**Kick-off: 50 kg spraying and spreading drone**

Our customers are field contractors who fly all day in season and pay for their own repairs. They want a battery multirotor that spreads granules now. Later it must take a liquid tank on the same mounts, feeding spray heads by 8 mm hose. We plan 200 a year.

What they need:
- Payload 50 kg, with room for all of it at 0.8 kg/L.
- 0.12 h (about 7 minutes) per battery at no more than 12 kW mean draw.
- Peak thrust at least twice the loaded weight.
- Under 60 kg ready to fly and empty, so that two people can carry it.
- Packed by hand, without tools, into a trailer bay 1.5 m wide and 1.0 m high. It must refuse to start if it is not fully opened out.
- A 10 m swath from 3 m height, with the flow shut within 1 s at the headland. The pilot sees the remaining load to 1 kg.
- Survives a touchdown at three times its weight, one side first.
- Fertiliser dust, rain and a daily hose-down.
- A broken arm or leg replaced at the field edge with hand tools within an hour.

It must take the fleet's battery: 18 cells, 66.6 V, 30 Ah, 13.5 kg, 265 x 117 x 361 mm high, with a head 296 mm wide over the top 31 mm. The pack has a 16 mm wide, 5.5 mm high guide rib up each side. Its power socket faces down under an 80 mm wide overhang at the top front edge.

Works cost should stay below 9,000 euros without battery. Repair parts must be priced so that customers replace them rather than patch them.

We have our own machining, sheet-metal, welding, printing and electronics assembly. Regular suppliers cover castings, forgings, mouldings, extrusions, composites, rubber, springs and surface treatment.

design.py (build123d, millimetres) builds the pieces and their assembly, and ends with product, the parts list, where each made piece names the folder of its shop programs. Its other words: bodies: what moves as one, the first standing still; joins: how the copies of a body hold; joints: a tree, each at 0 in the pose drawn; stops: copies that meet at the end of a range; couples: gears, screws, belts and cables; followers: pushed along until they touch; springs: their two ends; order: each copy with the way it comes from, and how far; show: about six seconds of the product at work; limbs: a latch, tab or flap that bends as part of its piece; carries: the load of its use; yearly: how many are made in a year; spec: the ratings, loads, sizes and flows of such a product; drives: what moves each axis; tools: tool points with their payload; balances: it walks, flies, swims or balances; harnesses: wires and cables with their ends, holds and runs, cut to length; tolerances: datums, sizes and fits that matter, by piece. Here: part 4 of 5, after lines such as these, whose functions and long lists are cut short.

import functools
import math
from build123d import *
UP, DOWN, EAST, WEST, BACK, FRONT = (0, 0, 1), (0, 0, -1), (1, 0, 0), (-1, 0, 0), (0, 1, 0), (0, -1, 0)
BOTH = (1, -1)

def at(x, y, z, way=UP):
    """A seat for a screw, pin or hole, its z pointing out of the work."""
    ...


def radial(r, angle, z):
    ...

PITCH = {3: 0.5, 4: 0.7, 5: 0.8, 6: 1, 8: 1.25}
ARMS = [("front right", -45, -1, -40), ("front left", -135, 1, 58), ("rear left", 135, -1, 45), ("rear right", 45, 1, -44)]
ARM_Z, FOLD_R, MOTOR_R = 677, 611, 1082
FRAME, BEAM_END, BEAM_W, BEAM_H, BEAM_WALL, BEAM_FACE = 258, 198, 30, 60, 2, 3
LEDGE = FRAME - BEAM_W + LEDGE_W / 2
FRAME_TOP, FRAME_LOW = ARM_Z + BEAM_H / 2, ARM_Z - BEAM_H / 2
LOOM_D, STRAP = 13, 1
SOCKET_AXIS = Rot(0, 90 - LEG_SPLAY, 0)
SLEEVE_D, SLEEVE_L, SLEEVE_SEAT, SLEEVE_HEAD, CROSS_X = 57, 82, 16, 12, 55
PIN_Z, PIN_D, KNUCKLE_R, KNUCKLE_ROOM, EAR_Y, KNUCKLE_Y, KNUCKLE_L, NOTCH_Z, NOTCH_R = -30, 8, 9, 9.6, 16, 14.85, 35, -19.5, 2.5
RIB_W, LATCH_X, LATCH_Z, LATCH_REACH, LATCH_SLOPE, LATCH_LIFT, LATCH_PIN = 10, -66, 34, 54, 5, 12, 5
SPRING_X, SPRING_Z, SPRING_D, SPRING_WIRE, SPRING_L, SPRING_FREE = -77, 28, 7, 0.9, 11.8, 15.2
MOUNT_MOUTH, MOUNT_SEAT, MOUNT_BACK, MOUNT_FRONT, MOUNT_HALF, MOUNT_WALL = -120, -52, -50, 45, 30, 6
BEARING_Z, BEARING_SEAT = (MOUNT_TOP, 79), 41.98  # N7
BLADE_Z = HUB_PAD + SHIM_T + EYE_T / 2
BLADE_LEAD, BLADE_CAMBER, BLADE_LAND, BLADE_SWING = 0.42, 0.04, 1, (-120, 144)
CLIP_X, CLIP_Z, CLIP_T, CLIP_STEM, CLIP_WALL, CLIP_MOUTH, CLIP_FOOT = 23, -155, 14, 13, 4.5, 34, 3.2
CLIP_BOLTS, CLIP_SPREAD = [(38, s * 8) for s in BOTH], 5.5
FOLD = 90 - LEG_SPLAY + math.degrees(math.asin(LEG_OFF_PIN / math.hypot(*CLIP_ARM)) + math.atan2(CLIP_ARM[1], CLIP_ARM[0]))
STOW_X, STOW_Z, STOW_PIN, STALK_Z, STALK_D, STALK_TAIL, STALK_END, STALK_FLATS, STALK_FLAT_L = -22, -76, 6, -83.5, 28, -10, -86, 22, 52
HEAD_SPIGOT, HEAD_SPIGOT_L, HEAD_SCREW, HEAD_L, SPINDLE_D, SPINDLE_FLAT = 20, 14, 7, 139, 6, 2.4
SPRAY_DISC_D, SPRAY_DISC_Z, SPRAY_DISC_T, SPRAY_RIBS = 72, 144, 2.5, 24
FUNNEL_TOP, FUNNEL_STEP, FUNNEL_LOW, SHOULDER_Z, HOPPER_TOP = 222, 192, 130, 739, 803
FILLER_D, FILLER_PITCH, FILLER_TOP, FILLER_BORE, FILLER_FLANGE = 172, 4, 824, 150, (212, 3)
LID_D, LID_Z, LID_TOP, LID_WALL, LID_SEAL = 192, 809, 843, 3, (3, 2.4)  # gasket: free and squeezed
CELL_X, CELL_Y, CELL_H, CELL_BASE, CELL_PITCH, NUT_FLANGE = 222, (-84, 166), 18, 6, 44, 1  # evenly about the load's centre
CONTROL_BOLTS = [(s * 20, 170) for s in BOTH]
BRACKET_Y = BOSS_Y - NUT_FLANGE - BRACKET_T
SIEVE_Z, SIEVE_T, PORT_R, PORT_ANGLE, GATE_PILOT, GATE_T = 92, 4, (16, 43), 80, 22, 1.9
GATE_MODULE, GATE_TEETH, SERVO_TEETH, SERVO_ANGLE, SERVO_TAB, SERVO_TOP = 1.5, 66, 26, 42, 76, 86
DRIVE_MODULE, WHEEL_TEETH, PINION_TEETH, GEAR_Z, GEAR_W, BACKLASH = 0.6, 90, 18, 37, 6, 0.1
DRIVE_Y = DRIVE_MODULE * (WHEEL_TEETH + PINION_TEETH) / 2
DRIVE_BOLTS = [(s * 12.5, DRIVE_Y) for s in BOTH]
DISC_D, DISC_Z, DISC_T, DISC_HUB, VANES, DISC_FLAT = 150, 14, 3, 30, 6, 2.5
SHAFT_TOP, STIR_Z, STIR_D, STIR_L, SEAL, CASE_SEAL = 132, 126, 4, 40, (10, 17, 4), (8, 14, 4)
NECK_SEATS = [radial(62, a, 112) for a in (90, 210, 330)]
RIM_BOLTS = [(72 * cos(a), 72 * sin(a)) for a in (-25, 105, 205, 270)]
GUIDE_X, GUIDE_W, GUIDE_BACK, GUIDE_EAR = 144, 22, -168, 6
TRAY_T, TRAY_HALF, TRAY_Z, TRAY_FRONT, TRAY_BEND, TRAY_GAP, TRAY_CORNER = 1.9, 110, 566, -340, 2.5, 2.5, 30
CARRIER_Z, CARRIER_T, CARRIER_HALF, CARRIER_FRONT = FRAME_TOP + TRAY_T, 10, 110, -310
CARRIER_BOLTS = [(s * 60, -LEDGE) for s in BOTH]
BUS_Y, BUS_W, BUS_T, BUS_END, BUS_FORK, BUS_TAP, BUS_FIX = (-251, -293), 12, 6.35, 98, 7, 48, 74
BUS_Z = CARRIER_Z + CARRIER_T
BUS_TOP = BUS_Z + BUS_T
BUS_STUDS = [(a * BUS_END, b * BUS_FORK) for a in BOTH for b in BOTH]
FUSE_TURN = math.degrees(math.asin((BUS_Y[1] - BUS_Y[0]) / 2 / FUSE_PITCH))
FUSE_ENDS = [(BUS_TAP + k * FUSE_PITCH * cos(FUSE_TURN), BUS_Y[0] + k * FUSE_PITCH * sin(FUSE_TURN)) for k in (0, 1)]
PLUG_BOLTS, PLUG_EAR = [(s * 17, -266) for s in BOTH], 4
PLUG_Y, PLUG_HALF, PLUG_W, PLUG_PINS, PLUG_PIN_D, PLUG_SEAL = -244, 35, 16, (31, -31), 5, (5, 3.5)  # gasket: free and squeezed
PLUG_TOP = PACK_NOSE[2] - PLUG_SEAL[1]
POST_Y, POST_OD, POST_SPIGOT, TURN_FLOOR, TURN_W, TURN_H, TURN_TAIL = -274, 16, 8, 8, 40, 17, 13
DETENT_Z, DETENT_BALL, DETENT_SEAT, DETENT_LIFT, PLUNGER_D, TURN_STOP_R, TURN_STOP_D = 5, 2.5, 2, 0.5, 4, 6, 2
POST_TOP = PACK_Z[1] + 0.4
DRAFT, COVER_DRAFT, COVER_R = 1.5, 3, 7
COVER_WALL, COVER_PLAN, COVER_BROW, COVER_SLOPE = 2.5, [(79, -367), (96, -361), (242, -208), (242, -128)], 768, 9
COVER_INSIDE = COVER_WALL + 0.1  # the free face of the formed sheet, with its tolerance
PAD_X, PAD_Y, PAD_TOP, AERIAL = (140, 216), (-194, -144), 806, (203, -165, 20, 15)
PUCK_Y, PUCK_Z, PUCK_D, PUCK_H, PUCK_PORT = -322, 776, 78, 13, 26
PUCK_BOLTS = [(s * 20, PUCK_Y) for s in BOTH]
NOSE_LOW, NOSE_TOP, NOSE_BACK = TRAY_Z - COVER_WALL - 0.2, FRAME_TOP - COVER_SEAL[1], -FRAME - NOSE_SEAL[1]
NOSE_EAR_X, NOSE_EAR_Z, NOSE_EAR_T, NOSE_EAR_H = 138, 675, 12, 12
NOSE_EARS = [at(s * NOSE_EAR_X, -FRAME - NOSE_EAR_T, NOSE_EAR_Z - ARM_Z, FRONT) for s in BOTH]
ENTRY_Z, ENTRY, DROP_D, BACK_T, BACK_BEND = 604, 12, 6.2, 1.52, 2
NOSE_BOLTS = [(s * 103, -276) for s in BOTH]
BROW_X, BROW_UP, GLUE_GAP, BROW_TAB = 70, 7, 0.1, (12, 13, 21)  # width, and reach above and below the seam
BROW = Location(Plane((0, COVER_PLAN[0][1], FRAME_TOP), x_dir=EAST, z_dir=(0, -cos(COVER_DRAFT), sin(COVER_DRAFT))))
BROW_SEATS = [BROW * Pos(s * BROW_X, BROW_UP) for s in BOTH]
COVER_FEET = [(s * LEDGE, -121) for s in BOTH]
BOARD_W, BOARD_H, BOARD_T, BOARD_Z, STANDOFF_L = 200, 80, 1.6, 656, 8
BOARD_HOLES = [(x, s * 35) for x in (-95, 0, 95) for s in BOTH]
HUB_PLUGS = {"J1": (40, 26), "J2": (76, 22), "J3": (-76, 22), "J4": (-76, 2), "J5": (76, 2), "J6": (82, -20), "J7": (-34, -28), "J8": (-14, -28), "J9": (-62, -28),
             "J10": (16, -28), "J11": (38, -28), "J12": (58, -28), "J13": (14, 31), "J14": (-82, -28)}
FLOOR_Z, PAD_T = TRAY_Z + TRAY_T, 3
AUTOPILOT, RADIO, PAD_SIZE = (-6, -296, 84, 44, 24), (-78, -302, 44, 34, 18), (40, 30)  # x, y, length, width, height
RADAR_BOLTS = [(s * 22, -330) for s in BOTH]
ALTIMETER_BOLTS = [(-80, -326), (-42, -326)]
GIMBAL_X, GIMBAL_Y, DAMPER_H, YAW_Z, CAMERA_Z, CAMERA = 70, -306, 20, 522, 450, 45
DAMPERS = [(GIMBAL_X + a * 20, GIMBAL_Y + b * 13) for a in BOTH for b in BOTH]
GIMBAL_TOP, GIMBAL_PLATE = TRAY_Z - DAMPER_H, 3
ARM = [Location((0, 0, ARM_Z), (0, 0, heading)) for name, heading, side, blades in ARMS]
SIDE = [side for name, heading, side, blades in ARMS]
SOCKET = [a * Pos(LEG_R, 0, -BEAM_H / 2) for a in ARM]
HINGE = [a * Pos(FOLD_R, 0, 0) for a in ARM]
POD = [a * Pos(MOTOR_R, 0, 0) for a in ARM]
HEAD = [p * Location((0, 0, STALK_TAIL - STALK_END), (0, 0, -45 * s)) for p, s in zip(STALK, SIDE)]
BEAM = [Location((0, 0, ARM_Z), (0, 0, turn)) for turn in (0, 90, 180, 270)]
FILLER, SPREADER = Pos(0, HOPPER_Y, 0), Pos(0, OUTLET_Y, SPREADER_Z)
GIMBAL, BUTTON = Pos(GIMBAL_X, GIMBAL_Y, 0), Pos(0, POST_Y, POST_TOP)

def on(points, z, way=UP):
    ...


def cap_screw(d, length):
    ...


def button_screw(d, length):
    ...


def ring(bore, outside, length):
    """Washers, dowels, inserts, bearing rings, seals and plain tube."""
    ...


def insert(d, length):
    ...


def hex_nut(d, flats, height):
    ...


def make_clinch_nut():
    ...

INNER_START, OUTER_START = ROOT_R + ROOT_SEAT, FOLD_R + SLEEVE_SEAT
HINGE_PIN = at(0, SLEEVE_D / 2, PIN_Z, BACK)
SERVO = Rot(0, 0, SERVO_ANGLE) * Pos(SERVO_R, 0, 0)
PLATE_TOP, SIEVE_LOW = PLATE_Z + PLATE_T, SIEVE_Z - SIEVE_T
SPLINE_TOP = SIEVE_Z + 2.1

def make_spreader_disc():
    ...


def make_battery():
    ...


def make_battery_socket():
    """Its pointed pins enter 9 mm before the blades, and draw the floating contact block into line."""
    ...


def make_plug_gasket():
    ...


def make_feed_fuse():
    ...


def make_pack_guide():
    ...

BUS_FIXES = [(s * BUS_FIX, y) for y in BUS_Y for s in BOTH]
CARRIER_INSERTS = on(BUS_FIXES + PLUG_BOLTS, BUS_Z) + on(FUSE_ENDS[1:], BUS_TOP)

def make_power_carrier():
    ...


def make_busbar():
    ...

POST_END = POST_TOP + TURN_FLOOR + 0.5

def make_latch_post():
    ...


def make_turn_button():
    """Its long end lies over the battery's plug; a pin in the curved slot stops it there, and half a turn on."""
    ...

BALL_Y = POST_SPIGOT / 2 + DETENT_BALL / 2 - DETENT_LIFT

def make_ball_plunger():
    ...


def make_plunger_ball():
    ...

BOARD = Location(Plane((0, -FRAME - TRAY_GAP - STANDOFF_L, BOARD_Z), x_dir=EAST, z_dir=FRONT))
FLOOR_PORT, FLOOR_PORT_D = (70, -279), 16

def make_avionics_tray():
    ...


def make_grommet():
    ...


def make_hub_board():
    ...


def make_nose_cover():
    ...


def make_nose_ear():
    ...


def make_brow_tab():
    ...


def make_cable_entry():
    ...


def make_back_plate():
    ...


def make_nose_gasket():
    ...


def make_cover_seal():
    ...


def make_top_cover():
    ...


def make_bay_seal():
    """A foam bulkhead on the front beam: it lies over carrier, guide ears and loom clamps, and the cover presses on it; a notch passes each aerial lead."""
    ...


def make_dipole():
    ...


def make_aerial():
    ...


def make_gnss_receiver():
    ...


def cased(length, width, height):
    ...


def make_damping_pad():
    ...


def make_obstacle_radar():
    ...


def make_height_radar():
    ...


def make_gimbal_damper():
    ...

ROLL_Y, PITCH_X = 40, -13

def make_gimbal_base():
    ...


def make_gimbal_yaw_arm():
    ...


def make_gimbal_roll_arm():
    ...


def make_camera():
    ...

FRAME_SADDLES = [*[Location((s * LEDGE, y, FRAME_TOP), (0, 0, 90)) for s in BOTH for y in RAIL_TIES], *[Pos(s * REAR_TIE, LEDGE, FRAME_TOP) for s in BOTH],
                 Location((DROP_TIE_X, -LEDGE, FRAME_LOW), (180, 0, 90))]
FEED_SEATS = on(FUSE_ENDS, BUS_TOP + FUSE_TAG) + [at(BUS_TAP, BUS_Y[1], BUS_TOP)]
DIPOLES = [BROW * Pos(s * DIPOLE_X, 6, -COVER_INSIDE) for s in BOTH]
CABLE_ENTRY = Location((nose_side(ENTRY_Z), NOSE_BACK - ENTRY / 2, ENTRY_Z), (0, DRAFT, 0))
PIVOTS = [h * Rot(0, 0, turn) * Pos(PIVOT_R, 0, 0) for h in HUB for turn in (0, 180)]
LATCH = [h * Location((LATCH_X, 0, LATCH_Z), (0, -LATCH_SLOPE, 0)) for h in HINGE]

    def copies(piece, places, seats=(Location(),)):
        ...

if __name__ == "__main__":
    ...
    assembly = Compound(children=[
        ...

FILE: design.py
        SPREADER * Pos(0, 0, SIEVE_Z + 5 - SEAL[2]) * ring(*SEAL),  # Shaft seal-1
        SPREADER * Pos(0, 0, GEAR_Z - 1 - CASE_SEAL[2]) * ring(*CASE_SEAL),  # Case seal-1
        SPREADER * at(-STIR_L / 2, 0, STIR_Z, EAST) * ring(0, STIR_D, STIR_L),  # Agitator pin-1
        SPREADER * make_spreader_disc(),  # Spreader disc-1
        SPREADER * at(0, 0, DISC_Z, DOWN) * button_screw(3, 10),  # Spreader disc screw-1

        make_battery(),  # Battery-1
        *copies(make_pack_guide(), [Pos(s * GUIDE_X, 0, 0) for s in BOTH]),  # Pack guide
        *copies(button_screw(4, 12), [at(s * GUIDE_X, -LEDGE, ARM_Z + e * (BEAM_H / 2 + GUIDE_EAR), (0, 0, e)) for e in BOTH for s in BOTH]),  # Guide screw
        make_power_carrier(),  # Power carrier-1
        *copies(insert(4, 6), CARRIER_INSERTS),  # Carrier insert
        *copies(button_screw(4, 12), on(CARRIER_BOLTS, CARRIER_Z + 4)),  # Carrier screw
        *copies(make_busbar(), [Pos(0, y, BUS_Z) for y in BUS_Y]),  # Busbar
        *copies(button_screw(4, 12), on(BUS_FIXES, BUS_TOP)),  # Busbar screw
        *copies(button_screw(4, 10), on(PLUG_BOLTS, BUS_Z + PLUG_EAR)),  # Socket screw
        *copies(button_screw(5, 8), on([(x, y + v) for y in BUS_Y for x, v in BUS_STUDS], BUS_TOP)),  # Terminal screw
        *copies(button_screw(5, 10), on([(-BUS_TAP, y) for y in BUS_Y], BUS_TOP + 3)),  # Socket tab screw
        make_battery_socket(),  # Power socket-1
        Location((*FUSE_ENDS[0], BUS_TOP), (0, 0, FUSE_TURN)) * make_feed_fuse(),  # Feed fuse-1
        *copies(button_screw(4, 8), FEED_SEATS),  # Feed screw
        Pos(0, POST_Y, 0) * make_latch_post(),  # Latch post-1
        at(0, POST_Y, CARRIER_Z, DOWN) * cap_screw(5, 20),  # Post screw-1
        BUTTON * Pos(TURN_STOP_R, 0, -5) * ring(0, TURN_STOP_D, 8),  # Button stop pin-1
        BUTTON * make_turn_button(),  # Turn button-1
        BUTTON * at(0, POST_SPIGOT / 2 + 0.2, DETENT_Z, BACK) * make_ball_plunger(),  # Ball plunger-1
        BUTTON * Pos(0, BALL_Y, DETENT_Z) * make_plunger_ball(),  # Plunger ball-1
        Pos(0, POST_Y, POST_TOP + TURN_FLOOR) * ring(8.4, 12, 0.5),  # Wave washer-1
        Pos(0, POST_Y, POST_END) * ring(4.3, 12, 1),  # Button washer-1
        Pos(0, POST_Y, POST_END + 1) * button_screw(4, 12),  # Button screw-1

        make_avionics_tray(),  # Avionics tray-1
        *copies(ring(3, 4.2, STANDOFF_L), [BOARD * Pos(x, y, -STANDOFF_L) for x, y in BOARD_HOLES]),  # Standoff
        *copies(make_clinch_nut(), on(NOSE_BOLTS, FLOOR_Z)),  # Clinch nut
        Pos(*FLOOR_PORT, TRAY_Z) * make_grommet(),  # Grommet-1
        BOARD * make_hub_board(),  # Hub board-1
        *copies(button_screw(3, 8), [BOARD * Pos(x, y, BOARD_T) for x, y in BOARD_HOLES]),  # Board screw
        *copies(make_damping_pad(), [Pos(*unit[:2], FLOOR_Z) for unit in (AUTOPILOT, RADIO)]),  # Damping pad
        Pos(*AUTOPILOT[:2], FLOOR_Z + PAD_T) * cased(*AUTOPILOT[2:]),  # Flight controller-1
        Pos(*RADIO[:2], FLOOR_Z + PAD_T) * cased(*RADIO[2:]),  # Radio-1
        make_obstacle_radar(),  # Obstacle radar-1
        make_height_radar(),  # Height radar-1
        *copies(button_screw(3, 8), on(RADAR_BOLTS, TRAY_Z, DOWN) + on(ALTIMETER_BOLTS + DAMPERS, FLOOR_Z)),  # Tray screw
        *copies(make_gimbal_damper(), on(DAMPERS, GIMBAL_TOP)),  # Gimbal damper
        *copies(button_screw(3, 8), on(DAMPERS, GIMBAL_TOP - GIMBAL_PLATE, DOWN)),  # Gimbal screw
        GIMBAL * make_gimbal_base(),  # Gimbal base-1
        GIMBAL * make_gimbal_yaw_arm(),  # Gimbal yaw arm-1
        GIMBAL * make_gimbal_roll_arm(),  # Gimbal roll arm-1
        GIMBAL * make_camera(),  # Camera-1
        make_back_plate(),  # Back plate-1
        *copies(button_screw(4, 8), on(CARRIER_BOLTS, FRAME_LOW - BACK_T, DOWN)),  # Back plate screw
        Location(Plane.XZ.offset(FRAME)) * make_nose_gasket(),  # Nose gasket-1
        make_nose_cover(),  # Nose cover-1
        CABLE_ENTRY * make_cable_entry(),  # Cable entry-1
        *copies(make_nose_ear(), [Location((s * NOSE_EAR_X, -FRAME - NOSE_EAR_T / 2, NOSE_EAR_Z), (0, s * DRAFT, 90 - 90 * s)) for s in BOTH]),  # Nose ear
        *copies(button_screw(3, 16), BEAM[:1], NOSE_EARS),  # Ear screw
        *copies(make_brow_tab(), [Pos(s * BROW_X, 0, 0) for s in BOTH]),  # Brow tab
        *copies(button_screw(4, 8), on(NOSE_BOLTS, NOSE_LOW, DOWN)),  # Nose screw
        *copies(insert(3, 4), BROW_SEATS, [Pos(0, 0, -COVER_INSIDE)]),  # Nose insert
        Location(Plane.XZ.offset(FRAME - BEAM_W)) * make_bay_seal(),  # Bay seal-1
        make_top_cover(),  # Top cover-1
        make_cover_seal(),  # Cover seal-1
        Pos(0, PLUG_Y, PLUG_TOP) * make_plug_gasket(),  # Plug gasket-1
        at(0, POST_Y, PUCK_Z - COVER_WALL, DOWN) * ring(POST_OD - 2, 22, 3),  # Post seal-1
        *copies(make_dipole(), DIPOLES),  # Radio aerial
        *copies(button_screw(3, 8), BROW_SEATS),  # Brow screw
        *copies(button_screw(4, 10), on(COVER_FEET, FRAME_TOP + COVER_WALL)),  # Cover screw
        *copies(make_aerial(), [Pos(s * AERIAL[0], AERIAL[1], PAD_TOP) for s in BOTH]),  # Aerial
        *copies(hex_nut(8, 13, 4), [at(s * AERIAL[0], AERIAL[1], PAD_TOP - COVER_INSIDE, DOWN) for s in BOTH]),  # Aerial nut
        Pos(0, PUCK_Y, PUCK_Z) * make_gnss_receiver(),  # GNSS receiver-1
        *copies(button_screw(3, 8), on(PUCK_BOLTS, PUCK_Z - COVER_INSIDE, DOWN)),  # GNSS screw
    ])


# ======== Pieces

BLACK, WHITE, BRIGHT = "#1b1b1d plastic", "#f1f1ef plastic", "stainless steel"
ANODISED, POWDERED, CARBON = "black anodised", "#202023 paint", "#2a2a2d plastic"
AL, HARD_AL, SHEET_AL, STAINLESS = "aluminium 6061-T6", "aluminium 7075-T6", "aluminium 5052-H32", "stainless steel 303"
MADE = {
    (AL, ANODISED): ["Front beam", "Rear beam", "Right rail", "Left rail", "Arm root", "Leg socket", "Brace plug", "Crush sleeve", "Motor mount",
                     "Motor base", "Motor bell", "Atomizer fork", "Atomizer stalk", "Hopper bearer", "Drive plate", "Latch post", "Inner sleeve", "Outer sleeve"],
    (HARD_AL, ANODISED): ["Arm latch", "Propeller hub", "Hub bridge"],
    (SHEET_AL, ANODISED): ["Avionics tray", "Guard ring", "Back plate"],
    (AL, POWDERED): ["Landing skid", "Handle bar"],
    (SHEET_AL, POWDERED): ["Right handle plate", "Left handle plate"],
    ("stainless steel 420", BRIGHT): ["Hinge pin", "Keeper pin", "Motor pinion"],
    (STAINLESS, BRIGHT): ["Motor shaft", "Bearing spacer", "Shaft retainer", "Pivot knob", "Spreader shaft", "Spreader gear", "Servo pinion"],
    ("stainless steel 304", BRIGHT): ["Latch spring", "Hopper gate"],
    ("phosphor bronze", "bronze"): ["Hinge bush"],
    ("copper", "tin"): ["Busbar"],
    ("foam", "#262628 plastic"): ["Left pod guard", "Right pod guard"],  # EPP bead foam, steam-moulded
    ("acetal (POM)", BLACK): ["Atomizer disc", "Pack guide", "Stow clip"],
    ("ASA", BLACK): ["Throat ring"],
    ("foam", "black rubber"): ["Nose gasket", "Bay seal", "Plug gasket", "Neck gasket"],  # closed-cell EPDM, self-adhesive
    ("felt", "grey plastic"): ["Gate wiper"],
    ("phenolic laminate", "#5a3a22 plastic"): ["Power carrier"],
    ("HDPE", WHITE): ["Hopper"],
    ("ASA", WHITE): ["Nose cover", "Top cover"],
    ("PA12", WHITE): ["Connector bracket", "Nose ear", "Brow tab"],
    ("PA12", BLACK): ["Spreader housing", "Servo cap", "Gear cover", "Spreader disc", "Turn button"],
    ("FR4", "green"): ["Hub board"],
}
STANDARD = {  # screws into metal take thread lock, those at the ASA covers a nylon patch; bearings are sealed (2RS) and drawn as two plain rings
    "ISO4762 M4x20": ["Twin clamp screw"], "ISO4762 M4x30": ["Controller screw"], "ISO4762 M5x16": ["Leg socket screw", "Motor screw"],
    "ISO4762 M5x20": ["Root clamp screw", "Sleeve clamp screw", "Mount clamp screw", "Leg clamp screw", "Hub screw", "Post screw"], "ISO4762 M5x25": ["Hopper screw", "Bearer screw"],
    "ISO4762 M8x16": ["Pivot screw"], "ISO4762 M8x20": ["Retainer screw with thread lock"],
    "ISO7380 M3x8": ["Stalk screw", "Atomizer disc screw", "Spreader controller screw", "Servo pinion screw", "Servo screw", "Board screw", "Tray screw",
                     "Gimbal screw", "Brow screw", "GNSS screw"],
    "ISO7380 M3x10": ["Spreader motor screw", "Spreader disc screw"], "ISO7380 M3x12": ["Gear cover screw"], "ISO7380 M3x16": ["Ear screw"], "ISO7380 M4x6": ["Root cross screw"],
    "ISO7380 M3x6": ["Sleeve cross screw", "Mount cross screw"], "ISO7380 M4x8": ["Frame saddle screw", "Loom clip screw", "Nose screw", "Back plate screw", "Feed screw"],
    "ISO7380 M4x10": ["Socket screw", "Cover screw", "Clip screw"],
    "ISO7380 M4x12": ["Handle screw", "Busbar screw", "Load cell screw", "Weighing box screw", "Guide screw", "Carrier screw", "Button screw", "Guard ring screw"],
    "ISO7380 M4x16": ["Guard screw", "Fork screw", "Neck screw", "Side lug screw"],
    "ISO7380 M5x8": ["Terminal screw"], "ISO7380 M5x10": ["Socket tab screw"], "ISO7380 M5x12": ["Bracket screw"],
    "ISO7380 M6x12": ["Frame screw with thread lock"],
    "ISO7380 M6x50": ["Brace bolt"], "ISO7040 M6": ["Pivot nut"], "DIN1587 M4": ["Guard ring nut"], "ISO4032 M4": ["Side lug nut"], "ISO4035 M8": ["Aerial nut"],
    "ISO2338 4x40": ["Agitator pin"], "ISO2338 2x8": ["Button stop pin"], "DIN6799 6": ["Pin clip"],
    "ISO7089 M3": ["Servo pinion washer"], "STANDOFF M3x8": ["Standoff"], "CLINCH M4": ["Clinch nut"],
    "BEARING 6004": ["Motor bearing inner", "Motor bearing outer"], "BEARING 688": ["Spreader bearing inner", "Spreader bearing outer"],
}


def spot(place, x=0, y=0, z=0):
    return [round(v, 3) for v in (place * Pos(x, y, z)).position]


def way(place, direction):
    return [round(v, 5) for v in (place * Pos(*direction)).position - place.position]


def threads(seats, d, depth, male=False, pitch=None):
    return [{"male": male, "d": d, "pitch": pitch or PITCH[d], "from": spot(p), "to": spot(p, z=-depth)} for p in seats]


def unit(name, grams, finish=BLACK, material=None, tapped_holes=None):  # a unit of several materials is given that of its case
    return {"bought": name, "grams": grams, "finish": finish, **({"material": material} if material else {}), **({"threads": tapped_holes} if tapped_holes else {})}


MOTOR = "frameless brushless outrunner motor 138 x 30, 36N42P, 45 rpm/V, 69 V 3240 W, sensorless"
ATOMIZER = "rotary atomizer brushless motor with driver, 36-80 V 150 W, 16000 rpm, IP55"
VALVE_UNIT = "diaphragm anti-drip valve with 8 mm push fittings, FKM"
SERVO_UNIT = "waterproof 270 degree servo with potentiometer, 7.4 V, 1.6 N m"
DISC_MOTOR = "sealed brushless motor 35 x 34, 48 V 125 W, 6500 rpm"
GIMBAL_UNIT = "three-axis gimbal camera with brushless motors and magnetic encoders, 12 V 5 W"
LID_UNIT = "6 inch tank filler: threaded flange ring, vented screw lid and EPDM gasket"
PLUNGER = "smooth-bodied spring ball plunger 4 x 5, stainless, 6 N"
CARBON_TUBE = "roll-wrapped carbon fibre tube 50 x 46, ends with an insulating glass ply and ground to h9"
PIECES = {
    **{name: {"folder": name.lower().replace(" ", "_"), "material": material, "finish": finish} for (material, finish), names in MADE.items() for name in names},
    **{name: {"bought": size, "finish": BRIGHT} for size, names in STANDARD.items() for name in names},
    "Neck insert": unit("knurled heat-set insert M4 x 6 for a 5.6 hole, A2", 0.6, BRIGHT, "stainless steel", threads([at(0, 0, 0)], 4, 6)),
    "Carrier insert": unit("knurled expansion insert M4 x 6 for a 5.6 hole in thermosets", 0.6, "brass", "brass", threads([at(0, 0, 0)], 4, 6)),
    "Housing insert": {"bought": "INSERT M3x4"}, "Nose insert": {"bought": "INSERT M3x4"},
    "Inner tube": unit(f"{CARBON_TUBE}, {FOLD_R - SLEEVE_SEAT - INNER_START:.1f} long, drilled", 132, CARBON, "carbon fibre"),
    "Outer tube": unit(f"{CARBON_TUBE}, {MOTOR_R + MOUNT_SEAT - OUTER_START} long, drilled", 188, CARBON, "carbon fibre"),
    "Saddle rivet": unit("closed end blind rivet 4 x 10, A2", 1.5, BRIGHT, "stainless steel"), "Filler rivet": unit("closed end blind rivet 4 x 12, A2", 1.7, BRIGHT, "stainless steel"),
    "Filler ring": unit(LID_UNIT, 130, BLACK, "PP", threads([at(0, 0, FILLER_TOP)], FILLER_D, FILLER_TOP - HOPPER_TOP - FILLER_FLANGE[1], True, FILLER_PITCH)),
    "Hopper lid": unit(LID_UNIT, 135, BLACK, "PP", threads([at(0, 0, LID_Z, DOWN)], FILLER_D, FILLER_TOP + LID_SEAL[1] - LID_Z, False, FILLER_PITCH)),
    "Lid gasket": unit(LID_UNIT, 11, "black rubber", "rubber EPDM"),
    "Twin clamp": unit(f"twin hose clamp 2 x {LOOM_D} mm with rubber liner, M4", 7, BLACK, "PP"),
    "Loom bung": unit(f"slit rubber bung for a 46 mm bore and {LOOM_D} mm cable", 21, "black rubber", "rubber EPDM"),
    "Pivot thrust washer": unit("shim washer 14 x 36 x 1, A2", 6.8, BRIGHT, "stainless steel"),
    "Pivot disc spring": unit("disc spring DIN 2093 C 31.5 x 16.3 x 0.8, 1.85 free, 600 N at 1.3, stainless", 3.6, BRIGHT, "stainless steel"),
    "Feed fuse": unit("bolted fuse link BS 88-4, 20 A, 150 V DC", 5, WHITE, "ceramic"),
    "Ball plunger": unit(PLUNGER, 0.3, BRIGHT, "stainless steel"), "Plunger ball": unit(PLUNGER, 0.06, BRIGHT, "stainless steel 420"),
    "Case seal": unit("radial shaft seal 8 x 14 x 4 NBR", 1, "black rubber", "rubber NBR"),
    "Cable entry": unit("slit rubber edge grommet for 6 mm cable", 1, "black rubber", "rubber EPDM"),
    "Cover seal": unit("self-adhesive closed-cell EPDM foam tape 3 x 2.4", 0.5, "#c4c4c2 plastic", "foam"),
    "Post seal": unit("self-adhesive closed-cell EPDM foam washer 14 x 22 x 3", 0.1, "black rubber", "foam"),
    "Radio aerial": unit("self-adhesive flexible dipole antenna with U.FL lead", 1, BLACK, "PC"),
    "Brace tube": unit("roll-wrapped carbon fibre tube 18 x 15", 78, CARBON, "carbon fibre"),
    **{f"Propeller blade {hand}": unit(f"folding propeller blade 56 x 20 inch, carbon-filled nylon, {hand}", 293, CARBON, "carbon fibre") for hand in ("CCW", "CW")},  # short fibres in nylon
    "Latch pin": unit("hardened dowel pin ISO 8734 5m6 x 20, stainless C1", 3, BRIGHT, "stainless steel 420"),
    "Stop pin": unit("hardened dowel pin ISO 8734 5m6 x 36, stainless C1", 5.5, BRIGHT, "stainless steel 420"),
    "Arm lock sensor": unit("inductive proximity sensor, 4 mm barrel, 1 mm on all metals, NPN, 12 V 0.1 W", 3, BRIGHT, "stainless steel"),
    "Arm saddle": unit("cable tie saddle M4", 2, BLACK, "PA6"), "Frame saddle": unit("cable tie saddle M4", 2, BLACK, "PA6"),
    "Loom clip": unit(f"nylon P-clip for {LOOM_D} mm cable, M4", 1, BLACK, "PA6"),
    "Motor controller": unit("FOC speed controller, 25-80 V, 70 A, 200 A peak, opto-isolated PWM input, potted supply and signal leads, IPX6", 430, "#38383b paint", "aluminium"),
    "Motor stator": unit(MOTOR, 1400, "copper", "electrical steel"), "Motor rotor": unit(MOTOR, 470, "#3c3c3f paint", "steel"),
    "Pivot friction washer": unit("PTFE washer 15.5 x 36 x 1", 2, WHITE, "PTFE"), "Stalk friction washer": unit("nylon washer 6 x 18 x 1", 0.3, BLACK, "PA6"),
    "Guard sleeve": unit("flanged compression limiter M4, 6 x 9", 0.5, BRIGHT, "aluminium"),
    "Navigation light": unit("LED navigation lamp 12 V 1 W", 14, "#55575a plastic", "PC"),
    "Atomizer motor": unit(ATOMIZER, 290, ANODISED, "aluminium", threads([radial(HEAD_SPIGOT / 2, a, -HEAD_SCREW) for a in range(45, 360, 90)], 3, 6)),
    "Atomizer spindle": unit(ATOMIZER, 6, BRIGHT, "stainless steel", threads([at(0, 0, SPRAY_DISC_Z)], 3, 8)),
    "Drip valve": unit(VALVE_UNIT, 20, BLACK, "PP"), "Push fitting": unit(VALVE_UNIT, 12, BRIGHT, "stainless steel"), "Release collet": unit(VALVE_UNIT, 1, "#2f86d6 plastic", "acetal (POM)"),
    "Rivet nut": unit("closed end rivet nut M5", 3, BRIGHT, "stainless steel", threads([at(0, 0, NUT_FLANGE)], 5, 14)),
    "Load cell": unit("cased pancake load cell with an M5 thread in its live hub, 100 kg, 5 V", 60, ANODISED, "aluminium", threads([at(0, 0, CELL_H)], 5, 14)),  # hub and rim are drawn as one
    "Weighing box": unit("four channel weighing junction box, CAN with terminator, 12 V 0.3 W", 70, BLACK, "PC"),
    "Spreader controller": unit("potted spreader drive module with step-down converters, 54-80 V in, 48 V and 7.4 V out, 180 W, CAN with terminator", 80, BLACK, "aluminium", threads([at(x, BRACKET_Y, z, BACK) for x, z in CONTROL_BOLTS], 3, 7)),
    "Gate servo": unit(SERVO_UNIT, 58), "Servo output": unit(SERVO_UNIT, 3, BRIGHT, "steel", threads([at(0, 0, SPLINE_TOP)], 3, 9)),
    "Spreader motor": unit(DISC_MOTOR, 130, ANODISED, "aluminium", threads([at(x, 0, PLATE_TOP, DOWN) for x, y in DRIVE_BOLTS], 3, 7)),
    "Spreader motor shaft": unit(DISC_MOTOR, 5, BRIGHT, "stainless steel"),
    "Shaft seal": unit("radial shaft seal 10 x 17 x 4 NBR", 1, "black rubber", "rubber NBR"),
    "Battery": unit("lithium polymer smart battery 18S 66.6 V 30 Ah with BMS, thermistor, fuse and power switch", 13500, "#626366 paint", "aluminium"),
    "Power socket": unit("six blade blind-mate power connector with guide pins, contacts floating 1.5 mm, 100 V 300 A", 150, BLACK, "PA6-GF30"),
    "Wave washer": unit("light wave spring washer 8.4 x 12, 1.5 free, 25 N at 0.5", 0.2, BRIGHT, "stainless steel"),  # drawn flat at its fitted height
    "Button washer": unit("large washer ISO 7093 M4, A2", 0.8, BRIGHT, "stainless steel"),
    "Handle plug": unit("ribbed tube plug for 30 x 2 tube", 4, BLACK, "HDPE"),  # grips by soft ribs, drawn plain
    "Lead bushing": unit("push-in nylon cable bushing for a 20 mm hole", 1, BLACK, "PA6"),
    "Grommet": unit("rubber grommet 12 x 16", 1, "black rubber", "rubber EPDM"),
    "Damping pad": unit("double-sided damping foam pad 40 x 30 x 3", 1, "dark grey plastic", "foam"),
    "Flight controller": unit("autopilot module with triple IMU, barometer, two CAN ports and two supply inputs, 5 V 3 W", 80, "#d9701e plastic", "PC"),
    "Radio": unit("command and telemetry radio module, 12 V 3 W", 40, BLACK, "PC"),
    "Obstacle radar": unit("77 GHz obstacle radar, CAN, 12 V 2 W", 85, BLACK, "PC", threads(on(RADAR_BOLTS, FLOOR_Z, DOWN), 3, 8)),
    "Height radar": unit("24 GHz radar altimeter, CAN, 12 V 1.5 W", 70, BLACK, "PC", threads(on(ALTIMETER_BOLTS, TRAY_Z), 3, 8)),
    "Gimbal damper": unit("rubber vibration isolator M3, female both ends", 4, "#77787b plastic", "silicone", threads([at(0, 0, DAMPER_H), at(0, 0, 0, DOWN)], 3, 7.5)),
    "Gimbal base": unit(GIMBAL_UNIT, 55, ANODISED, "aluminium"), "Gimbal yaw arm": unit(GIMBAL_UNIT, 65, ANODISED, "aluminium"),
    "Gimbal roll arm": unit(GIMBAL_UNIT, 55, ANODISED, "aluminium"), "Camera": unit(GIMBAL_UNIT, 75, ANODISED, "aluminium"),
    "Aerial": unit("helical GNSS antenna, sealed bulkhead mount M8", 10, "#38383b plastic", "PC", threads([at(0, 0, 0)], 8, 10, True)),
    "GNSS receiver": unit("dual-antenna RTK GNSS receiver with heading, sealed base, CAN, 5 V 1 W", 60, "#38383b plastic", "PC", threads([at(x, 0, 0, DOWN) for x, y in PUCK_BOLTS], 3, 7)),
}
PIECES["Rivet nut"]["set"] = PIECES["Saddle rivet"]["set"] = PIECES["Filler rivet"]["set"] = True
PIECES["Frame screw with thread lock"]["finish"] = "zinc steel"  # class 10.9, zinc flake, 13 N m
PIECES["Brow screw"]["finish"] = "white paint"

# ======== Bodies, joints and joins

PER_ARM = {"Hinge bush": 2, "Root clamp screw": 2, "Sleeve clamp screw": 4, "Sleeve cross screw": 4, "Arm saddle": 2, "Saddle rivet": 2,
           "Mount clamp screw": 2, "Mount cross screw": 2, "Controller screw": 2, "Motor screw": 4, "Motor bearing outer": 2, "Motor bearing inner": 2,
           "Hub screw": 4, "Pivot friction washer": 4, "Pivot thrust washer": 2, "Pivot disc spring": 2, "Pivot screw": 2, "Guard sleeve": 2, "Guard screw": 2, "Clip screw": 2, "Fork screw": 4, "Stop pin": 2,
           "Stalk friction washer": 2, "Stalk screw": 2, "Push fitting": 2, "Release collet": 2, "Leg clamp screw": 2, "Loom bung": 2}


def numbered(piece, first, last):
    return [f"{piece}-{n}" for n in range(first, last + 1)]


def on_arm(k, *pieces):
    return [name for piece in pieces for name in numbered(piece, k * PER_ARM.get(piece, 1) + 1, (k + 1) * PER_ARM.get(piece, 1))]


def blades_of(k):
    return numbered("Propeller blade CW" if SIDE[k] > 0 else "Propeller blade CCW", k // 2 * 2 + 1, k // 2 * 2 + 2)


def hinge(name, base, moves, place, point, axis, **more):
    return {"name": name, "type": "hinge", "on": base, "moves": moves, "at": spot(place, *point), "axis": way(place, axis), **more}


BODIES, JOINTS, JOINS, STOPS, SPRINGS, DRIVES, LIMBS = {"frame": ["Front beam-1"]}, [], [], [], [], [], []
PARKED = {f"{arm} rotor": -side * (heading + 90 - blades) % 360 for arm, heading, side, blades in ARMS}
TO_FOLD = {"blade 1": 90, "blade 2": -90, "latch": LATCH_LIFT, "clip 1": CLIP_SPREAD, "clip 2": CLIP_SPREAD}
for k, (arm, heading, side, blades) in enumerate(ARMS):
    n, own = k + 1, functools.partial(on_arm, k)
    skid = f"Landing skid-{1 if abs(heading) < 90 else 2}"
    BODIES |= {
        f"{arm} arm": own("Outer sleeve", "Hinge bush", "Keeper pin", "Arm lock sensor", "Outer tube", "Motor mount", "Mount clamp screw", "Mount cross screw", "Motor controller", "Controller screw",
                          "Motor base", "Lead bushing", "Motor screw", "Motor stator", "Motor bearing outer", "Left pod guard", "Right pod guard", "Guard sleeve", "Guard screw", "Navigation light",
                          "Stow clip", "Clip screw", "Atomizer fork", "Fork screw", "Stop pin", "Stalk friction washer", "Pivot knob", "Pivot nut")
        + own("Sleeve clamp screw")[2:] + own("Sleeve cross screw")[2:] + own("Arm saddle", "Saddle rivet", "Loom bung")[1::2],
        f"{arm} latch": own("Arm latch"),
        f"{arm} rotor": own("Motor rotor", "Motor bell", "Motor shaft", "Motor bearing inner", "Bearing spacer", "Shaft retainer", "Retainer screw with thread lock", "Propeller hub",
                            "Hub screw", "Pivot friction washer", "Pivot thrust washer", "Pivot disc spring", "Hub bridge", "Pivot screw"),
        f"{arm} blade 1": blades_of(k)[:1], f"{arm} blade 2": blades_of(k)[1:],
        f"{arm} atomizer": own("Atomizer stalk", "Atomizer motor", "Stalk screw", "Drip valve", "Push fitting", "Release collet"),
        f"{arm} spray disc": own("Atomizer spindle", "Atomizer disc", "Atomizer disc screw"),
    }
    JOINTS += [
        hinge(f"{arm} latch", "frame", f"{arm} latch", LATCH[k], (0, 0, 0), FRONT, range=[0, LATCH_LIFT]),
        hinge(f"{arm} fold", "frame", f"{arm} arm", HINGE[k], (0, 0, PIN_Z), BACK, range=[0, round(FOLD, 2)], holds_by=own("Arm latch", "Keeper pin"),  # folded, the stow clip holds it
              after={f"{arm} rotor": PARKED[f"{arm} rotor"], **{f"{arm} {joint}": value for joint, value in TO_FOLD.items()}}),
        hinge(f"{arm} rotor", f"{arm} arm", f"{arm} rotor", POD[k], (0, 0, BEARING_Z[1]), (0, 0, -side)),
        *[hinge(f"{arm} blade {b + 1}", f"{arm} rotor", f"{arm} blade {b + 1}", PIVOTS[2 * k + b], (0, 0, BLADE_Z), UP, range=sorted(-side * end for end in BLADE_SWING),
                holds_by=[own("Pivot friction washer")[2 * b + 1], blades_of(k)[b]]) for b in (0, 1)],
        hinge(f"{arm} stow", f"{arm} arm", f"{arm} atomizer", POD[k], (STOW_X, 0, STOW_Z), FRONT, range=[0, 90], holds_by=[own("Stalk friction washer")[0], f"Atomizer stalk-{n}"]),
        hinge(f"{arm} spray disc", f"{arm} atomizer", f"{arm} spray disc", HEAD[k], (0, 0, HEAD_L - 10), UP),
    ]
    STOPS += [{"joint": f"{arm} fold", "at": 0, "between": own("Inner sleeve", "Outer sleeve")},
              {"joint": f"{arm} latch", "at": 0, "between": own("Arm latch", "Outer sleeve")},
              {"joint": f"{arm} latch", "at": LATCH_LIFT, "between": own("Arm latch", "Inner sleeve")},
              *[{"joint": f"{arm} stow", "at": angle, "between": [f"Atomizer stalk-{n}", pin]} for angle, pin in zip((0, 90), own("Stop pin"))]]
    STOPS += [{"joint": f"{arm} fold", "at": round(FOLD, 2), "between": [f"Stow clip-{n}", skid]}]
    LIMBS += [{"name": f"{arm} clip {b + 1}", "of": f"Stow clip-{n}", "box": [[0, min(13 * s, 30 * s), CLIP_Z - 30], [MOUNT_FRONT, max(13 * s, 30 * s), CLIP_Z + 30]],
               "at": spot(POD[k], CLIP_X, 13 * s, CLIP_Z + 22), "axis": way(POD[k], (s, 0, 0)), "range": [0, CLIP_SPREAD]} for b, s in enumerate(BOTH)]
    SPRINGS += [{"copy": f"Latch spring-{n}", "from": ["frame", spot(HINGE[k], SPRING_X, 0, SPRING_Z)], "to": [f"{arm} latch", spot(HINGE[k], SPRING_X, 0, SPRING_Z + SPRING_L)]}]
    DRIVES += [{"joint": f"{arm} rotor", "by": own("Motor stator", "Motor rotor"), "rated": 16.8, "peak": 35, "speed": 16800},
               {"joint": f"{arm} spray disc", "by": own("Atomizer motor", "Atomizer spindle"), "rated": 0.09, "peak": 0.18, "speed": 96000}]
    JOINS += [[*own("Arm root", "Inner tube"), "clamp"], [*own("Inner sleeve", "Inner tube"), "clamp"], [*own("Outer sleeve", "Outer tube"), "clamp"],
              [*own("Motor mount", "Outer tube"), "clamp"], [*own("Arm lock sensor", "Outer sleeve"), "glue"], [*own("Motor stator", "Motor base"), "glue"],
              [*own("Motor rotor", "Motor bell"), "glue"], [*own("Latch pin", "Inner sleeve"), "press"],
              *[[bung, tube, "press"] for bung, tube in zip(own("Loom bung"), own("Inner tube", "Outer tube"))],
              *[[f"Arm root-{n}", f"{word.capitalize()} {kind}-1", "glue"] for word, kind in zip(arm.split(), ("beam", "rail"))],  # toughened epoxy on each tongue, under its screws
              [own("Push fitting")[0], f"Atomizer motor-{n}", "press"],  # its collet grips the stem and lets go by hand
              [*own("Lead bushing", "Motor base"), "press"],  # held by its own sprung fingers
              *[[rivet, part, "crimp"] for rivet, *held in zip(own("Saddle rivet"), own("Arm saddle"), own("Inner tube", "Outer tube")) for part in held],  # blind-riveted
              [*own("Keeper pin", "Outer sleeve"), "glue"],  # retaining compound, once it is set
              *[[part, f"{seat}-{n}", "press"] for piece, seat in (("Hinge bush", "Outer sleeve"), ("Stop pin", "Atomizer fork"), ("Motor bearing outer", "Motor base")) for part in own(piece)]]

BODIES |= {
    "gate": ["Hopper gate-1"], "gate servo": ["Servo output-1", "Servo pinion-1", "Servo pinion washer-1", "Servo pinion screw-1"],
    "spreader": ["Spreader shaft-1", "Spreader gear-1", "Agitator pin-1", "Spreader disc-1", "Spreader disc screw-1", *numbered("Spreader bearing inner", 1, 2)],
    "spreader motor": ["Spreader motor shaft-1", "Motor pinion-1"], "turn button": ["Turn button-1", "Ball plunger-1"], "detent ball": ["Plunger ball-1"],
    "lid": ["Hopper lid-1", "Lid gasket-1"],
    "gimbal yaw": ["Gimbal yaw arm-1"], "gimbal roll": ["Gimbal roll arm-1"], "camera": ["Camera-1"],
}
JOINTS += [
    hinge("gate", "frame", "gate", SPREADER, (0, 0, SIEVE_Z + 1), UP, range=[0, 90]),
    hinge("gate servo", "frame", "gate servo", SPREADER * SERVO, (0, 0, SERVO_TOP), UP),
    hinge("spreader", "frame", "spreader", SPREADER, (0, 0, PLATE_TOP), UP),
    hinge("spreader motor", "frame", "spreader motor", SPREADER, (0, DRIVE_Y, PLATE_TOP), UP),
    hinge("turn button", "frame", "turn button", BUTTON, (0, 0, 4), UP, range=[0, 180], holds_by=["Wave washer-1", "Turn button-1"]),
    {**hinge("detent", "turn button", "detent ball", BUTTON, (0, BALL_Y, DETENT_Z), BACK, range=[0, DETENT_LIFT + 0.2]), "type": "slide"},
    {**hinge("lid", "frame", "lid", FILLER, (0, 0, FILLER_TOP), UP, range=[0, 1440], pitch=FILLER_PITCH, comes_out=True, holds_by=["Lid gasket-1", "Filler ring-1"]), "type": "screw"},
    hinge("gimbal yaw", "frame", "gimbal yaw", GIMBAL, (0, 0, YAW_Z), UP, range=[-90, 90]),
    hinge("gimbal roll", "gimbal yaw", "gimbal roll", GIMBAL, (0, ROLL_Y, CAMERA_Z), BACK, range=[-30, 30]),
    hinge("gimbal pitch", "gimbal roll", "camera", GIMBAL, (PITCH_X, 0, CAMERA_Z), EAST, range=[-20, 90]),
]
STOPS += [{"joint": "turn button", "at": angle, "between": ["Turn button-1", "Button stop pin-1"]} for angle in (0, 180)]
COUPLES = [{"follows": "gate servo", "drive": "gate", "ratio": -GATE_TEETH / SERVO_TEETH, "between": ["Servo pinion-1", "Hopper gate-1"]},
           {"follows": "spreader motor", "drive": "spreader", "ratio": -WHEEL_TEETH / PINION_TEETH, "between": ["Motor pinion-1", "Spreader gear-1"]}]
DRIVES += [{"joint": "gate", "by": ["Gate servo-1", "Servo output-1"], "rated": 2, "peak": 3.8, "speed": 140},
           {"joint": "spreader", "by": ["Spreader motor-1", "Spreader motor shaft-1"], "rated": 0.85, "peak": 1.7, "speed": 7800},
           *[{"joint": f"gimbal {axis}", "by": pair, "rated": 0.06, "peak": 0.15, "speed": 120} for axis, pair in (
               ("yaw", ["Gimbal base-1", "Gimbal yaw arm-1"]), ("roll", ["Gimbal yaw arm-1", "Gimbal roll arm-1"]), ("pitch", ["Gimbal roll arm-1", "Camera-1"]))]]
JOINS += [[part, seat, how] for parts, seat, how in (
    (numbered("Brace plug", 1, 2), "Brace tube-1", "glue"),
    *[([f"Right handle plate-{n}", f"Left handle plate-{n}"], f"Handle bar-{n}", "weld") for n in (1, 2)],  # TIG
    *[(numbered("Handle plug", 2 * n - 1, 2 * n), f"Handle bar-{n}", "press") for n in (1, 2)],
    (numbered("Rivet nut", 1, 6), "Hopper-1", "crimp"),
    *[(numbered("Filler rivet", 1, 6), seat, "crimp") for seat in ("Filler ring-1", "Hopper-1")],  # blind-riveted on a bed of butyl sealant
    (["Gate wiper-1", "Neck gasket-1"], "Throat ring-1", "glue"), (["Case seal-1"], "Gear cover-1", "press"),
    (["Button stop pin-1"], "Latch post-1", "press"), (["Ball plunger-1"], "Turn button-1", "glue"),
    (numbered("Nose ear", 1, 2) + numbered("Brow tab", 1, 2), "Nose cover-1", "glue"),  # methacrylate adhesive
    (["Nose gasket-1", "Bay seal-1"], "Front beam-1", "glue"), (["Cover seal-1", "Plug gasket-1", "Post seal-1", *numbered("Radio aerial", 1, 2)], "Top cover-1", "glue"),
    (numbered("Neck insert", 1, 3) + numbered("Housing insert", 1, 7) + ["Shaft seal-1"], "Spreader housing-1", "press"),  # the knurled inserts are heat-set
    (numbered("Spreader bearing outer", 1, 2), "Drive plate-1", "press"),
    (["Spreader gear-1", "Agitator pin-1", *numbered("Spreader bearing inner", 1, 2)], "Spreader shaft-1", "press"),
    (["Motor pinion-1"], "Spreader motor shaft-1", "glue"),  # retaining compound
    (numbered("Carrier insert", 1, 7), "Power carrier-1", "press"),  # their screws spread them
    *[([f"Nose insert-{n}"], f"Brow tab-{n}", "press") for n in (1, 2)],  # heat-set
    (numbered("Standoff", 1, 6) + numbered("Clinch nut", 1, 2), "Avionics tray-1", "press"),  # self-clinching
    (numbered("Damping pad", 1, 2), "Avionics tray-1", "glue"), (["Flight controller-1"], "Damping pad-1", "glue"), (["Radio-1"], "Damping pad-2", "glue"),
) for part in parts]


# ======== Order of assembly

def put(names, direction=None, travel=40):
    return {"put": [names] if isinstance(names, str) else names, **({"from": list(direction), "travel": travel} if direction else {})}


def group(name, *steps):
    return {"group": name, "steps": list(steps)}

def arm_steps(k):
    arm, own = ARMS[k][0], functools.partial(on_arm, k)
    out, inward, left, right = (way(ARM[k], d) for d in (EAST, WEST, BACK, FRONT))
    knob, nut = (left, right)[::SIDE[k]]
    lower, upper = (own("Motor bearing outer", "Motor bearing inner")[i::2] for i in (0, 1))
    return [
        group(f"{arm} bell", put(own("Motor bell")), put(own("Motor rotor"), DOWN)),
        group(f"{arm} motor", put(own("Motor base")), put(lower, DOWN), put(own("Bearing spacer"), UP), put(upper, UP), put(own("Lead bushing"), UP),
              put(own("Motor stator"), UP), put(own("Motor shaft"), UP, 60), put(own("Shaft retainer"), DOWN), put(own("Retainer screw with thread lock"), DOWN), put(f"@{arm} bell", UP, 70),
              put(own("Propeller hub"), UP), put(own("Hub screw"), UP)),
        group(f"{arm} atomizer", put(own("Atomizer motor", "Atomizer spindle")), put(own("Atomizer disc"), inward), put(own("Atomizer disc screw"), inward),
              put(own("Atomizer stalk"), out), put(own("Stalk screw")[0], left), put(own("Stalk screw")[1], right),
              put(own("Drip valve", "Push fitting", "Release collet"), out, 160)),
        group(f"{arm} pod", put(own("Motor mount")), put(own("Motor controller"), UP), put(own("Controller screw"), UP, 50), put(f"@{arm} motor", UP, 60),
              put(own("Motor screw"), DOWN, 100), put(own("Atomizer fork"), DOWN), put(own("Fork screw"), DOWN, 90), put(own("Stop pin"), right, 70),
              put(f"@{arm} atomizer", inward, 130), put(own("Stalk friction washer"), DOWN, 50), put(own("Pivot knob"), knob, 70), put(own("Pivot nut"), nut),
              put(own("Stow clip"), DOWN, 80), put(own("Clip screw"), DOWN, 150)),
        group(f"{arm} arm", put(own("Outer sleeve")), put(own("Hinge bush")[0], left), put(own("Hinge bush")[1], right), put(own("Keeper pin"), left),
              put(own("Inner sleeve"), inward), put(own("Hinge pin"), left, 70), put(own("Pin clip"), way(HINGE[k] * HINGE_PIN, WEST)),
              put(own("Arm lock sensor"), UP), put(own("Latch spring"), UP), put(own("Arm latch"), way(LATCH[k], UP)), put(own("Latch pin"), left),
              put(own("Inner tube"), inward, 80), put(own("Outer tube"), out, 80), put(own("Loom bung")[0], inward), put(own("Loom bung")[1], out), put(f"@{arm} pod", out, 200),
              put(own("Sleeve cross screw", "Mount cross screw")[::2], left), put(own("Sleeve cross screw", "Mount cross screw")[1::2], right),
              put(own("Sleeve clamp screw", "Mount clamp screw"), left), put(own("Arm saddle"), knob), put(own("Saddle rivet"), knob)),
        put(f"@{arm} arm", out, 90), put(own("Root cross screw"), UP), put(own("Root clamp screw"), left),
    ]


def pod_steps(k):
    own = functools.partial(on_arm, k)
    left, right = way(ARM[k], BACK), way(ARM[k], FRONT)
    return [put(own("Left pod guard"), left, 90), put(own("Navigation light"), right, 90), put(own("Right pod guard"), right, 90),
            *[put(copy, side, 70) for piece in ("Guard sleeve", "Guard screw") for copy, side in zip(own(piece), (left, right))],
            put(own("Pivot friction washer")[::2], UP), put(blades_of(k), UP), put(own("Pivot friction washer")[1::2], UP),
            put(own("Pivot thrust washer"), UP), put(own("Pivot disc spring"), UP), put(own("Hub bridge"), UP), put(own("Pivot screw"), UP)]


def skid_steps(n, arms):
    name = f"skid {n}"
    return [group(name, put(f"Landing skid-{n}"), *[step for k in arms for step in (
        put(f"Leg socket-{k + 1}", way(SOCKET[k] * SOCKET_AXIS, WEST), 50), put(on_arm(k, "Leg clamp screw"), way(SOCKET[k], BACK)))]), put(f"@{name}", DOWN)]


def handle_steps(n):
    name = f"handle {n}"
    return [group(name, put(f"Handle bar-{n}"), put(f"Right handle plate-{n}", (FRONT, BACK)[n - 1], 60), put(f"Left handle plate-{n}", (BACK, FRONT)[n - 1], 60),
                  put(f"Handle plug-{2 * n - 1}", FRONT), put(f"Handle plug-{2 * n}", BACK)), put(f"@{name}", DOWN)]


ORDER = [
    put("Front beam-1"), put("Arm root-1", EAST, 70), put("Arm root-2", WEST, 70), put(["Right rail-1", "Left rail-1"], BACK, 70),
    group("tail", put("Rear beam-1"), put("Arm root-4", EAST, 70), put("Arm root-3", WEST, 70), put(numbered("Frame screw with thread lock", 17, 24), BACK)), put("@tail", BACK, 70),
    *[put(numbered("Frame screw with thread lock", first, first + 7), side) for first, side in ((1, FRONT), (9, EAST), (25, WEST))],
    put(["Frame saddle-7", "Back plate-1", *numbered("Loom clip", 1, 6)], DOWN),
    put(["Frame saddle screw-7", *numbered("Back plate screw", 1, 2), *numbered("Loom clip screw", 1, 6)], DOWN), put("Nose gasket-1", FRONT),
    *handle_steps(1), *handle_steps(2), put(numbered("Handle screw", 1, 8), DOWN),
    *skid_steps(1, (0, 3)), *skid_steps(2, (1, 2)), put(numbered("Leg socket screw", 1, 16), DOWN, 20),
    group("brace", put("Brace tube-1"), put("Brace plug-1", EAST), put("Brace plug-2", WEST)), put("@brace", DOWN, 120),
    put("Crush sleeve-1", EAST, 60), put("Crush sleeve-2", WEST, 60), put("Brace bolt-1", EAST, 60), put("Brace bolt-2", WEST, 60),
    put(numbered("Pack guide", 1, 2), BACK), put(numbered("Guide screw", 1, 2), UP, 60), put(numbered("Guide screw", 3, 4), DOWN),
    put(numbered("Frame saddle", 1, 6) + numbered("Twin clamp", 1, 2) + numbered("Load cell", 1, 4) + ["Weighing box-1"], UP),
    put(numbered("Frame saddle screw", 1, 6) + numbered("Twin clamp screw", 1, 2) + numbered("Load cell screw", 1, 8) + numbered("Weighing box screw", 1, 2), UP),
    group("avionics", put("Avionics tray-1"), put(numbered("Standoff", 1, 6), BACK), put(numbered("Clinch nut", 1, 2), UP), put("Grommet-1", UP),
          put(numbered("Gimbal damper", 1, 4) + ["Height radar-1"], DOWN), put(numbered("Tray screw", 3, 8), UP), put(numbered("Damping pad", 1, 2), UP),
          put(["Flight controller-1", "Radio-1"], UP), put("Hub board-1", FRONT, 90), put(numbered("Board screw", 1, 6), FRONT, 90),
          put("Obstacle radar-1", UP), put(numbered("Tray screw", 1, 2), DOWN)), put("@avionics", FRONT, 60),
    group("power", put("Power carrier-1"), put(numbered("Carrier insert", 1, 7), UP), put(numbered("Busbar", 1, 2), UP), put("Power socket-1", UP),
          put(numbered("Busbar screw", 1, 4) + numbered("Socket screw", 1, 2) + numbered("Socket tab screw", 1, 2), UP, 60), put("Latch post-1", UP, 60), put("Post screw-1", DOWN),
          put("Button stop pin-1", UP), put("Feed fuse-1", UP)),
    put("@power", UP, 60), put(numbered("Carrier screw", 1, 2), UP), put(numbered("Terminal screw", 1, 8) + numbered("Feed screw", 1, 3), UP),
    *[step for k in range(len(ARMS)) for step in arm_steps(k)],
    *[step for k in range(len(ARMS)) for step in pod_steps(k)],
    put(["Gimbal base-1", "Gimbal yaw arm-1", "Gimbal roll arm-1", "Camera-1"], DOWN), put(numbered("Gimbal screw", 1, 4), DOWN, 15),
    group("cover", put("Top cover-1"), put(["Cover seal-1", "Post seal-1"], DOWN, 90), put(numbered("Radio aerial", 1, 2), way(BROW, FRONT), 70),
          put(numbered("Aerial", 1, 2) + ["GNSS receiver-1", "Plug gasket-1"], UP, 60), put(numbered("Aerial nut", 1, 2) + numbered("GNSS screw", 1, 2), DOWN, 110)),
    put("Bay seal-1", UP, 110), put("@cover", UP, 110), put(numbered("Cover screw", 1, 2), UP, 110),
    group("nose", put("Nose cover-1"), put(numbered("Brow tab", 1, 2) + ["Cable entry-1"], BACK, 110), put(numbered("Nose insert", 1, 2), way(BROW, UP)),
          put("Nose ear-1", EAST, 70), put("Nose ear-2", WEST, 70)), {"put": ["@nose"], "path": [[0, 0, -BROW_TAB[1] - 3], [0, -110, 0]]},
    put(numbered("Nose screw", 1, 2), DOWN), put(numbered("Ear screw", 1, 2), FRONT, 110), put(numbered("Brow screw", 1, 2), way(BROW, UP)),
    group("disc drive", put("Drive plate-1"), put(["Spreader bearing outer-1", "Spreader bearing inner-1"], DOWN), put(["Spreader bearing outer-2", "Spreader bearing inner-2"], UP),
          put("Spreader shaft-1", UP, 80), put(["Spreader motor-1", "Spreader motor shaft-1"], UP, 100), put(numbered("Spreader motor screw", 1, 2), DOWN),
          put("Motor pinion-1", DOWN), put("Spreader gear-1", DOWN)),
    group("gear cover", put("Gear cover-1"), put("Case seal-1", UP)), group("throat", put("Throat ring-1"), put("Gate wiper-1", DOWN), put("Neck gasket-1", UP)),
    group("spreader", put("Spreader housing-1"), *[put(f"Neck insert-{n + 1}", way(seat, UP)) for n, seat in enumerate(NECK_SEATS)],
          put(numbered("Housing insert", 1, 3), DOWN), put(numbered("Housing insert", 4, 7) + ["Shaft seal-1"], UP, 50),
          put(["Gate servo-1", "Servo output-1"], UP, 80), put(numbered("Servo screw", 1, 2), UP, 50), put("Servo pinion-1", UP), put("Servo pinion washer-1", UP),
          put("Servo pinion screw-1", UP), put("Hopper gate-1", UP), put("@throat", UP), put("Servo cap-1", UP, 50), put(numbered("Servo screw", 3, 4), UP, 50),
          put("@disc drive", DOWN, 100), put("@gear cover", DOWN), put(numbered("Gear cover screw", 1, 3), DOWN), put("Agitator pin-1", EAST, 120),
          put("Guard ring-1", DOWN), put(numbered("Guard ring screw", 1, 4), DOWN),
          *[{"put": [f"Guard ring nut-{n}"], "path": [[0, 0, 8], [round(x / 2), round(y / 2), 0]]} for n, (x, y) in enumerate(RIM_BOLTS, 1)],
          put(numbered("Side lug screw", 1, 2), UP), put(numbered("Side lug nut", 1, 2), DOWN, 8), put("Spreader disc-1", DOWN), put("Spreader disc screw-1", DOWN)),
    group("connector", put("Connector bracket-1"), put("Spreader controller-1", FRONT), put(numbered("Spreader controller screw", 1, 2), BACK, 120)),
    group("hopper", put("Hopper-1"), put(numbered("Rivet nut", 1, 4), DOWN), put(numbered("Rivet nut", 5, 6), FRONT), put("@spreader", DOWN, 60),
          *[put(f"Neck screw-{n + 1}", way(seat, UP), 15) for n, seat in enumerate(NECK_SEATS)], put("@connector", FRONT, 130), put(numbered("Bracket screw", 1, 2), FRONT),
          put(numbered("Hopper bearer", 1, 2), DOWN), put(numbered("Bearer screw", 1, 4), DOWN),
          put(["Filler ring-1", "Hopper lid-1", "Lid gasket-1"], UP), put(numbered("Filler rivet", 1, 6), UP)),
    put("@hopper", UP, 820), put(numbered("Hopper screw", 1, 4), UP, 80), put("Battery-1", UP, 420),
    put("Turn button-1", UP), put(["Ball plunger-1", "Plunger ball-1"], BACK), put("Wave washer-1", UP), put("Button washer-1", UP), put("Button screw-1", UP),
]


# Pack rail, 66.6 V: the battery (its own switch, precharge and fuse) feeds two busbars through the blade socket, 194 A in a loaded hover.
#   Rotors: each speed controller takes 49 A through two AWG8 leads, and drives its sensorless motor with 62 A rms through three more.
#   An arm comes off with its loom: two ring terminals, one plug, and the clamps that hold it.
#   Hub board J1, 12 A, behind a 20 A fuse on the busbar: fused at 3.5 A to each atomizer's own driver (J2 to J5), at 4 A to the spreader module (J6), which runs disc motor and gate servo, and at 1 A to each converter.
# +5V, hub U2: the flight controller's first input (J8) and the lock chain.  +12V, hub U1: radio (J9), radars (J10, J11), and +5V_B for its second input and the GNSS receiver (J13).
# +12V_AUX, hub U3: gimbal (J12) and, each behind a resettable fuse, the arm lock sensors (J2 to J5) and the weighing box (J14). Each lamp hangs on its speed controller's 12 V output.
# CAN stays in the nose (radars, GNSS). CAN2 is one line from the spreader module past flight controller and gimbal to the weighing box, terminated at both ends.
# Heading comes from the two GNSS aerials, 406 mm apart, so the busbars' field does not matter.
# Stopping: the radio's motor cut ends the flight controller's pulses (J7), a latch that is not right down drops LOCKED and blocks arming, and the battery's switch cuts every drive.

def plug(ref, **more):
    return {"board": "Hub board-1", "ref": ref, **more}


def before(ref, out, across=0, up=0):
    """A point in front of one of the hub board's plugs."""
    return spot(BOARD, HUB_PLUGS[ref][0] + across, HUB_PLUGS[ref][1] + up, out)


def end(copy, by, point, out, row=None, place=Location(), **more):
    return {"on": copy, "by": by, "at": spot(place, *point), "out": way(place, out), **({"row": way(place, row)} if row else {}), **more}


def hold(point, along, place=Location(), **by):
    return {"at": spot(place, *point), "along": way(place, along), **by}


def on_saddle(n, d):
    return hold((0, 0, 8.2 + d / 2), EAST, FRAME_SADDLES[n - 1], tie=f"Frame saddle-{n}")


def harness(name, after, ends, runs, holds=None, wires=(), cables=()):
    return {"name": name, "after": after, "ends": ends, "holds": holds or {}, "runs": runs, "wires": list(wires), "cables": list(cables)}


def colour(net):
    return "black" if net == "GND" else "red" if net[0] == "+" or net.startswith("VSP") else {"H": "yellow", "L": "green"}[net[-1]] if net.startswith("CAN") else "white"


def current(net, amps):
    return amps if colour(net) in ("red", "black") else 0.02


def loose(nets, a, b, size="AWG28 silicone", amps=0.02, first=1):
    return [[net, f"{a}.{first + n}", f"{b}.{n + 1}", f"{size} {colour(net)}", current(net, amps)] for n, net in enumerate(nets)]


def cable(kind, d, nets, a, b, amps=0.02, first=1):
    return {"kind": kind, "d": d, "from": a, "to": b, "cores": [[net, str(first + n), str(n + 1), colour(net), current(net, amps)] for n, net in enumerate(nets)]}


CAN, CAN2 = ["CANH", "CANL"], ["CAN2H", "CAN2L"]
CAN_12V = ["+12V", *CAN, "GND", "GND"]
LABELLED = "numbered sleeves"


def inline(k, sign, mates):
    """One half of the plug pair at the atomizer's tail: IP67, and rated 125 V DC, as it carries the pack rail."""
    return {"by": "push-pull 4", "body": f"{ARMS[k][0]} arm", "mates": f"{ARMS[k][0].capitalize()} {mates}.inline",
            "at": spot(POD[k], 32, -28 * SIDE[k], -112), "out": way(POD[k], (0.92 * sign, 0, -0.39 * sign))}


def spray_nets(n):
    return [f"VSPRAY{n}", "GND", f"SPRAY{n}", "GND"]
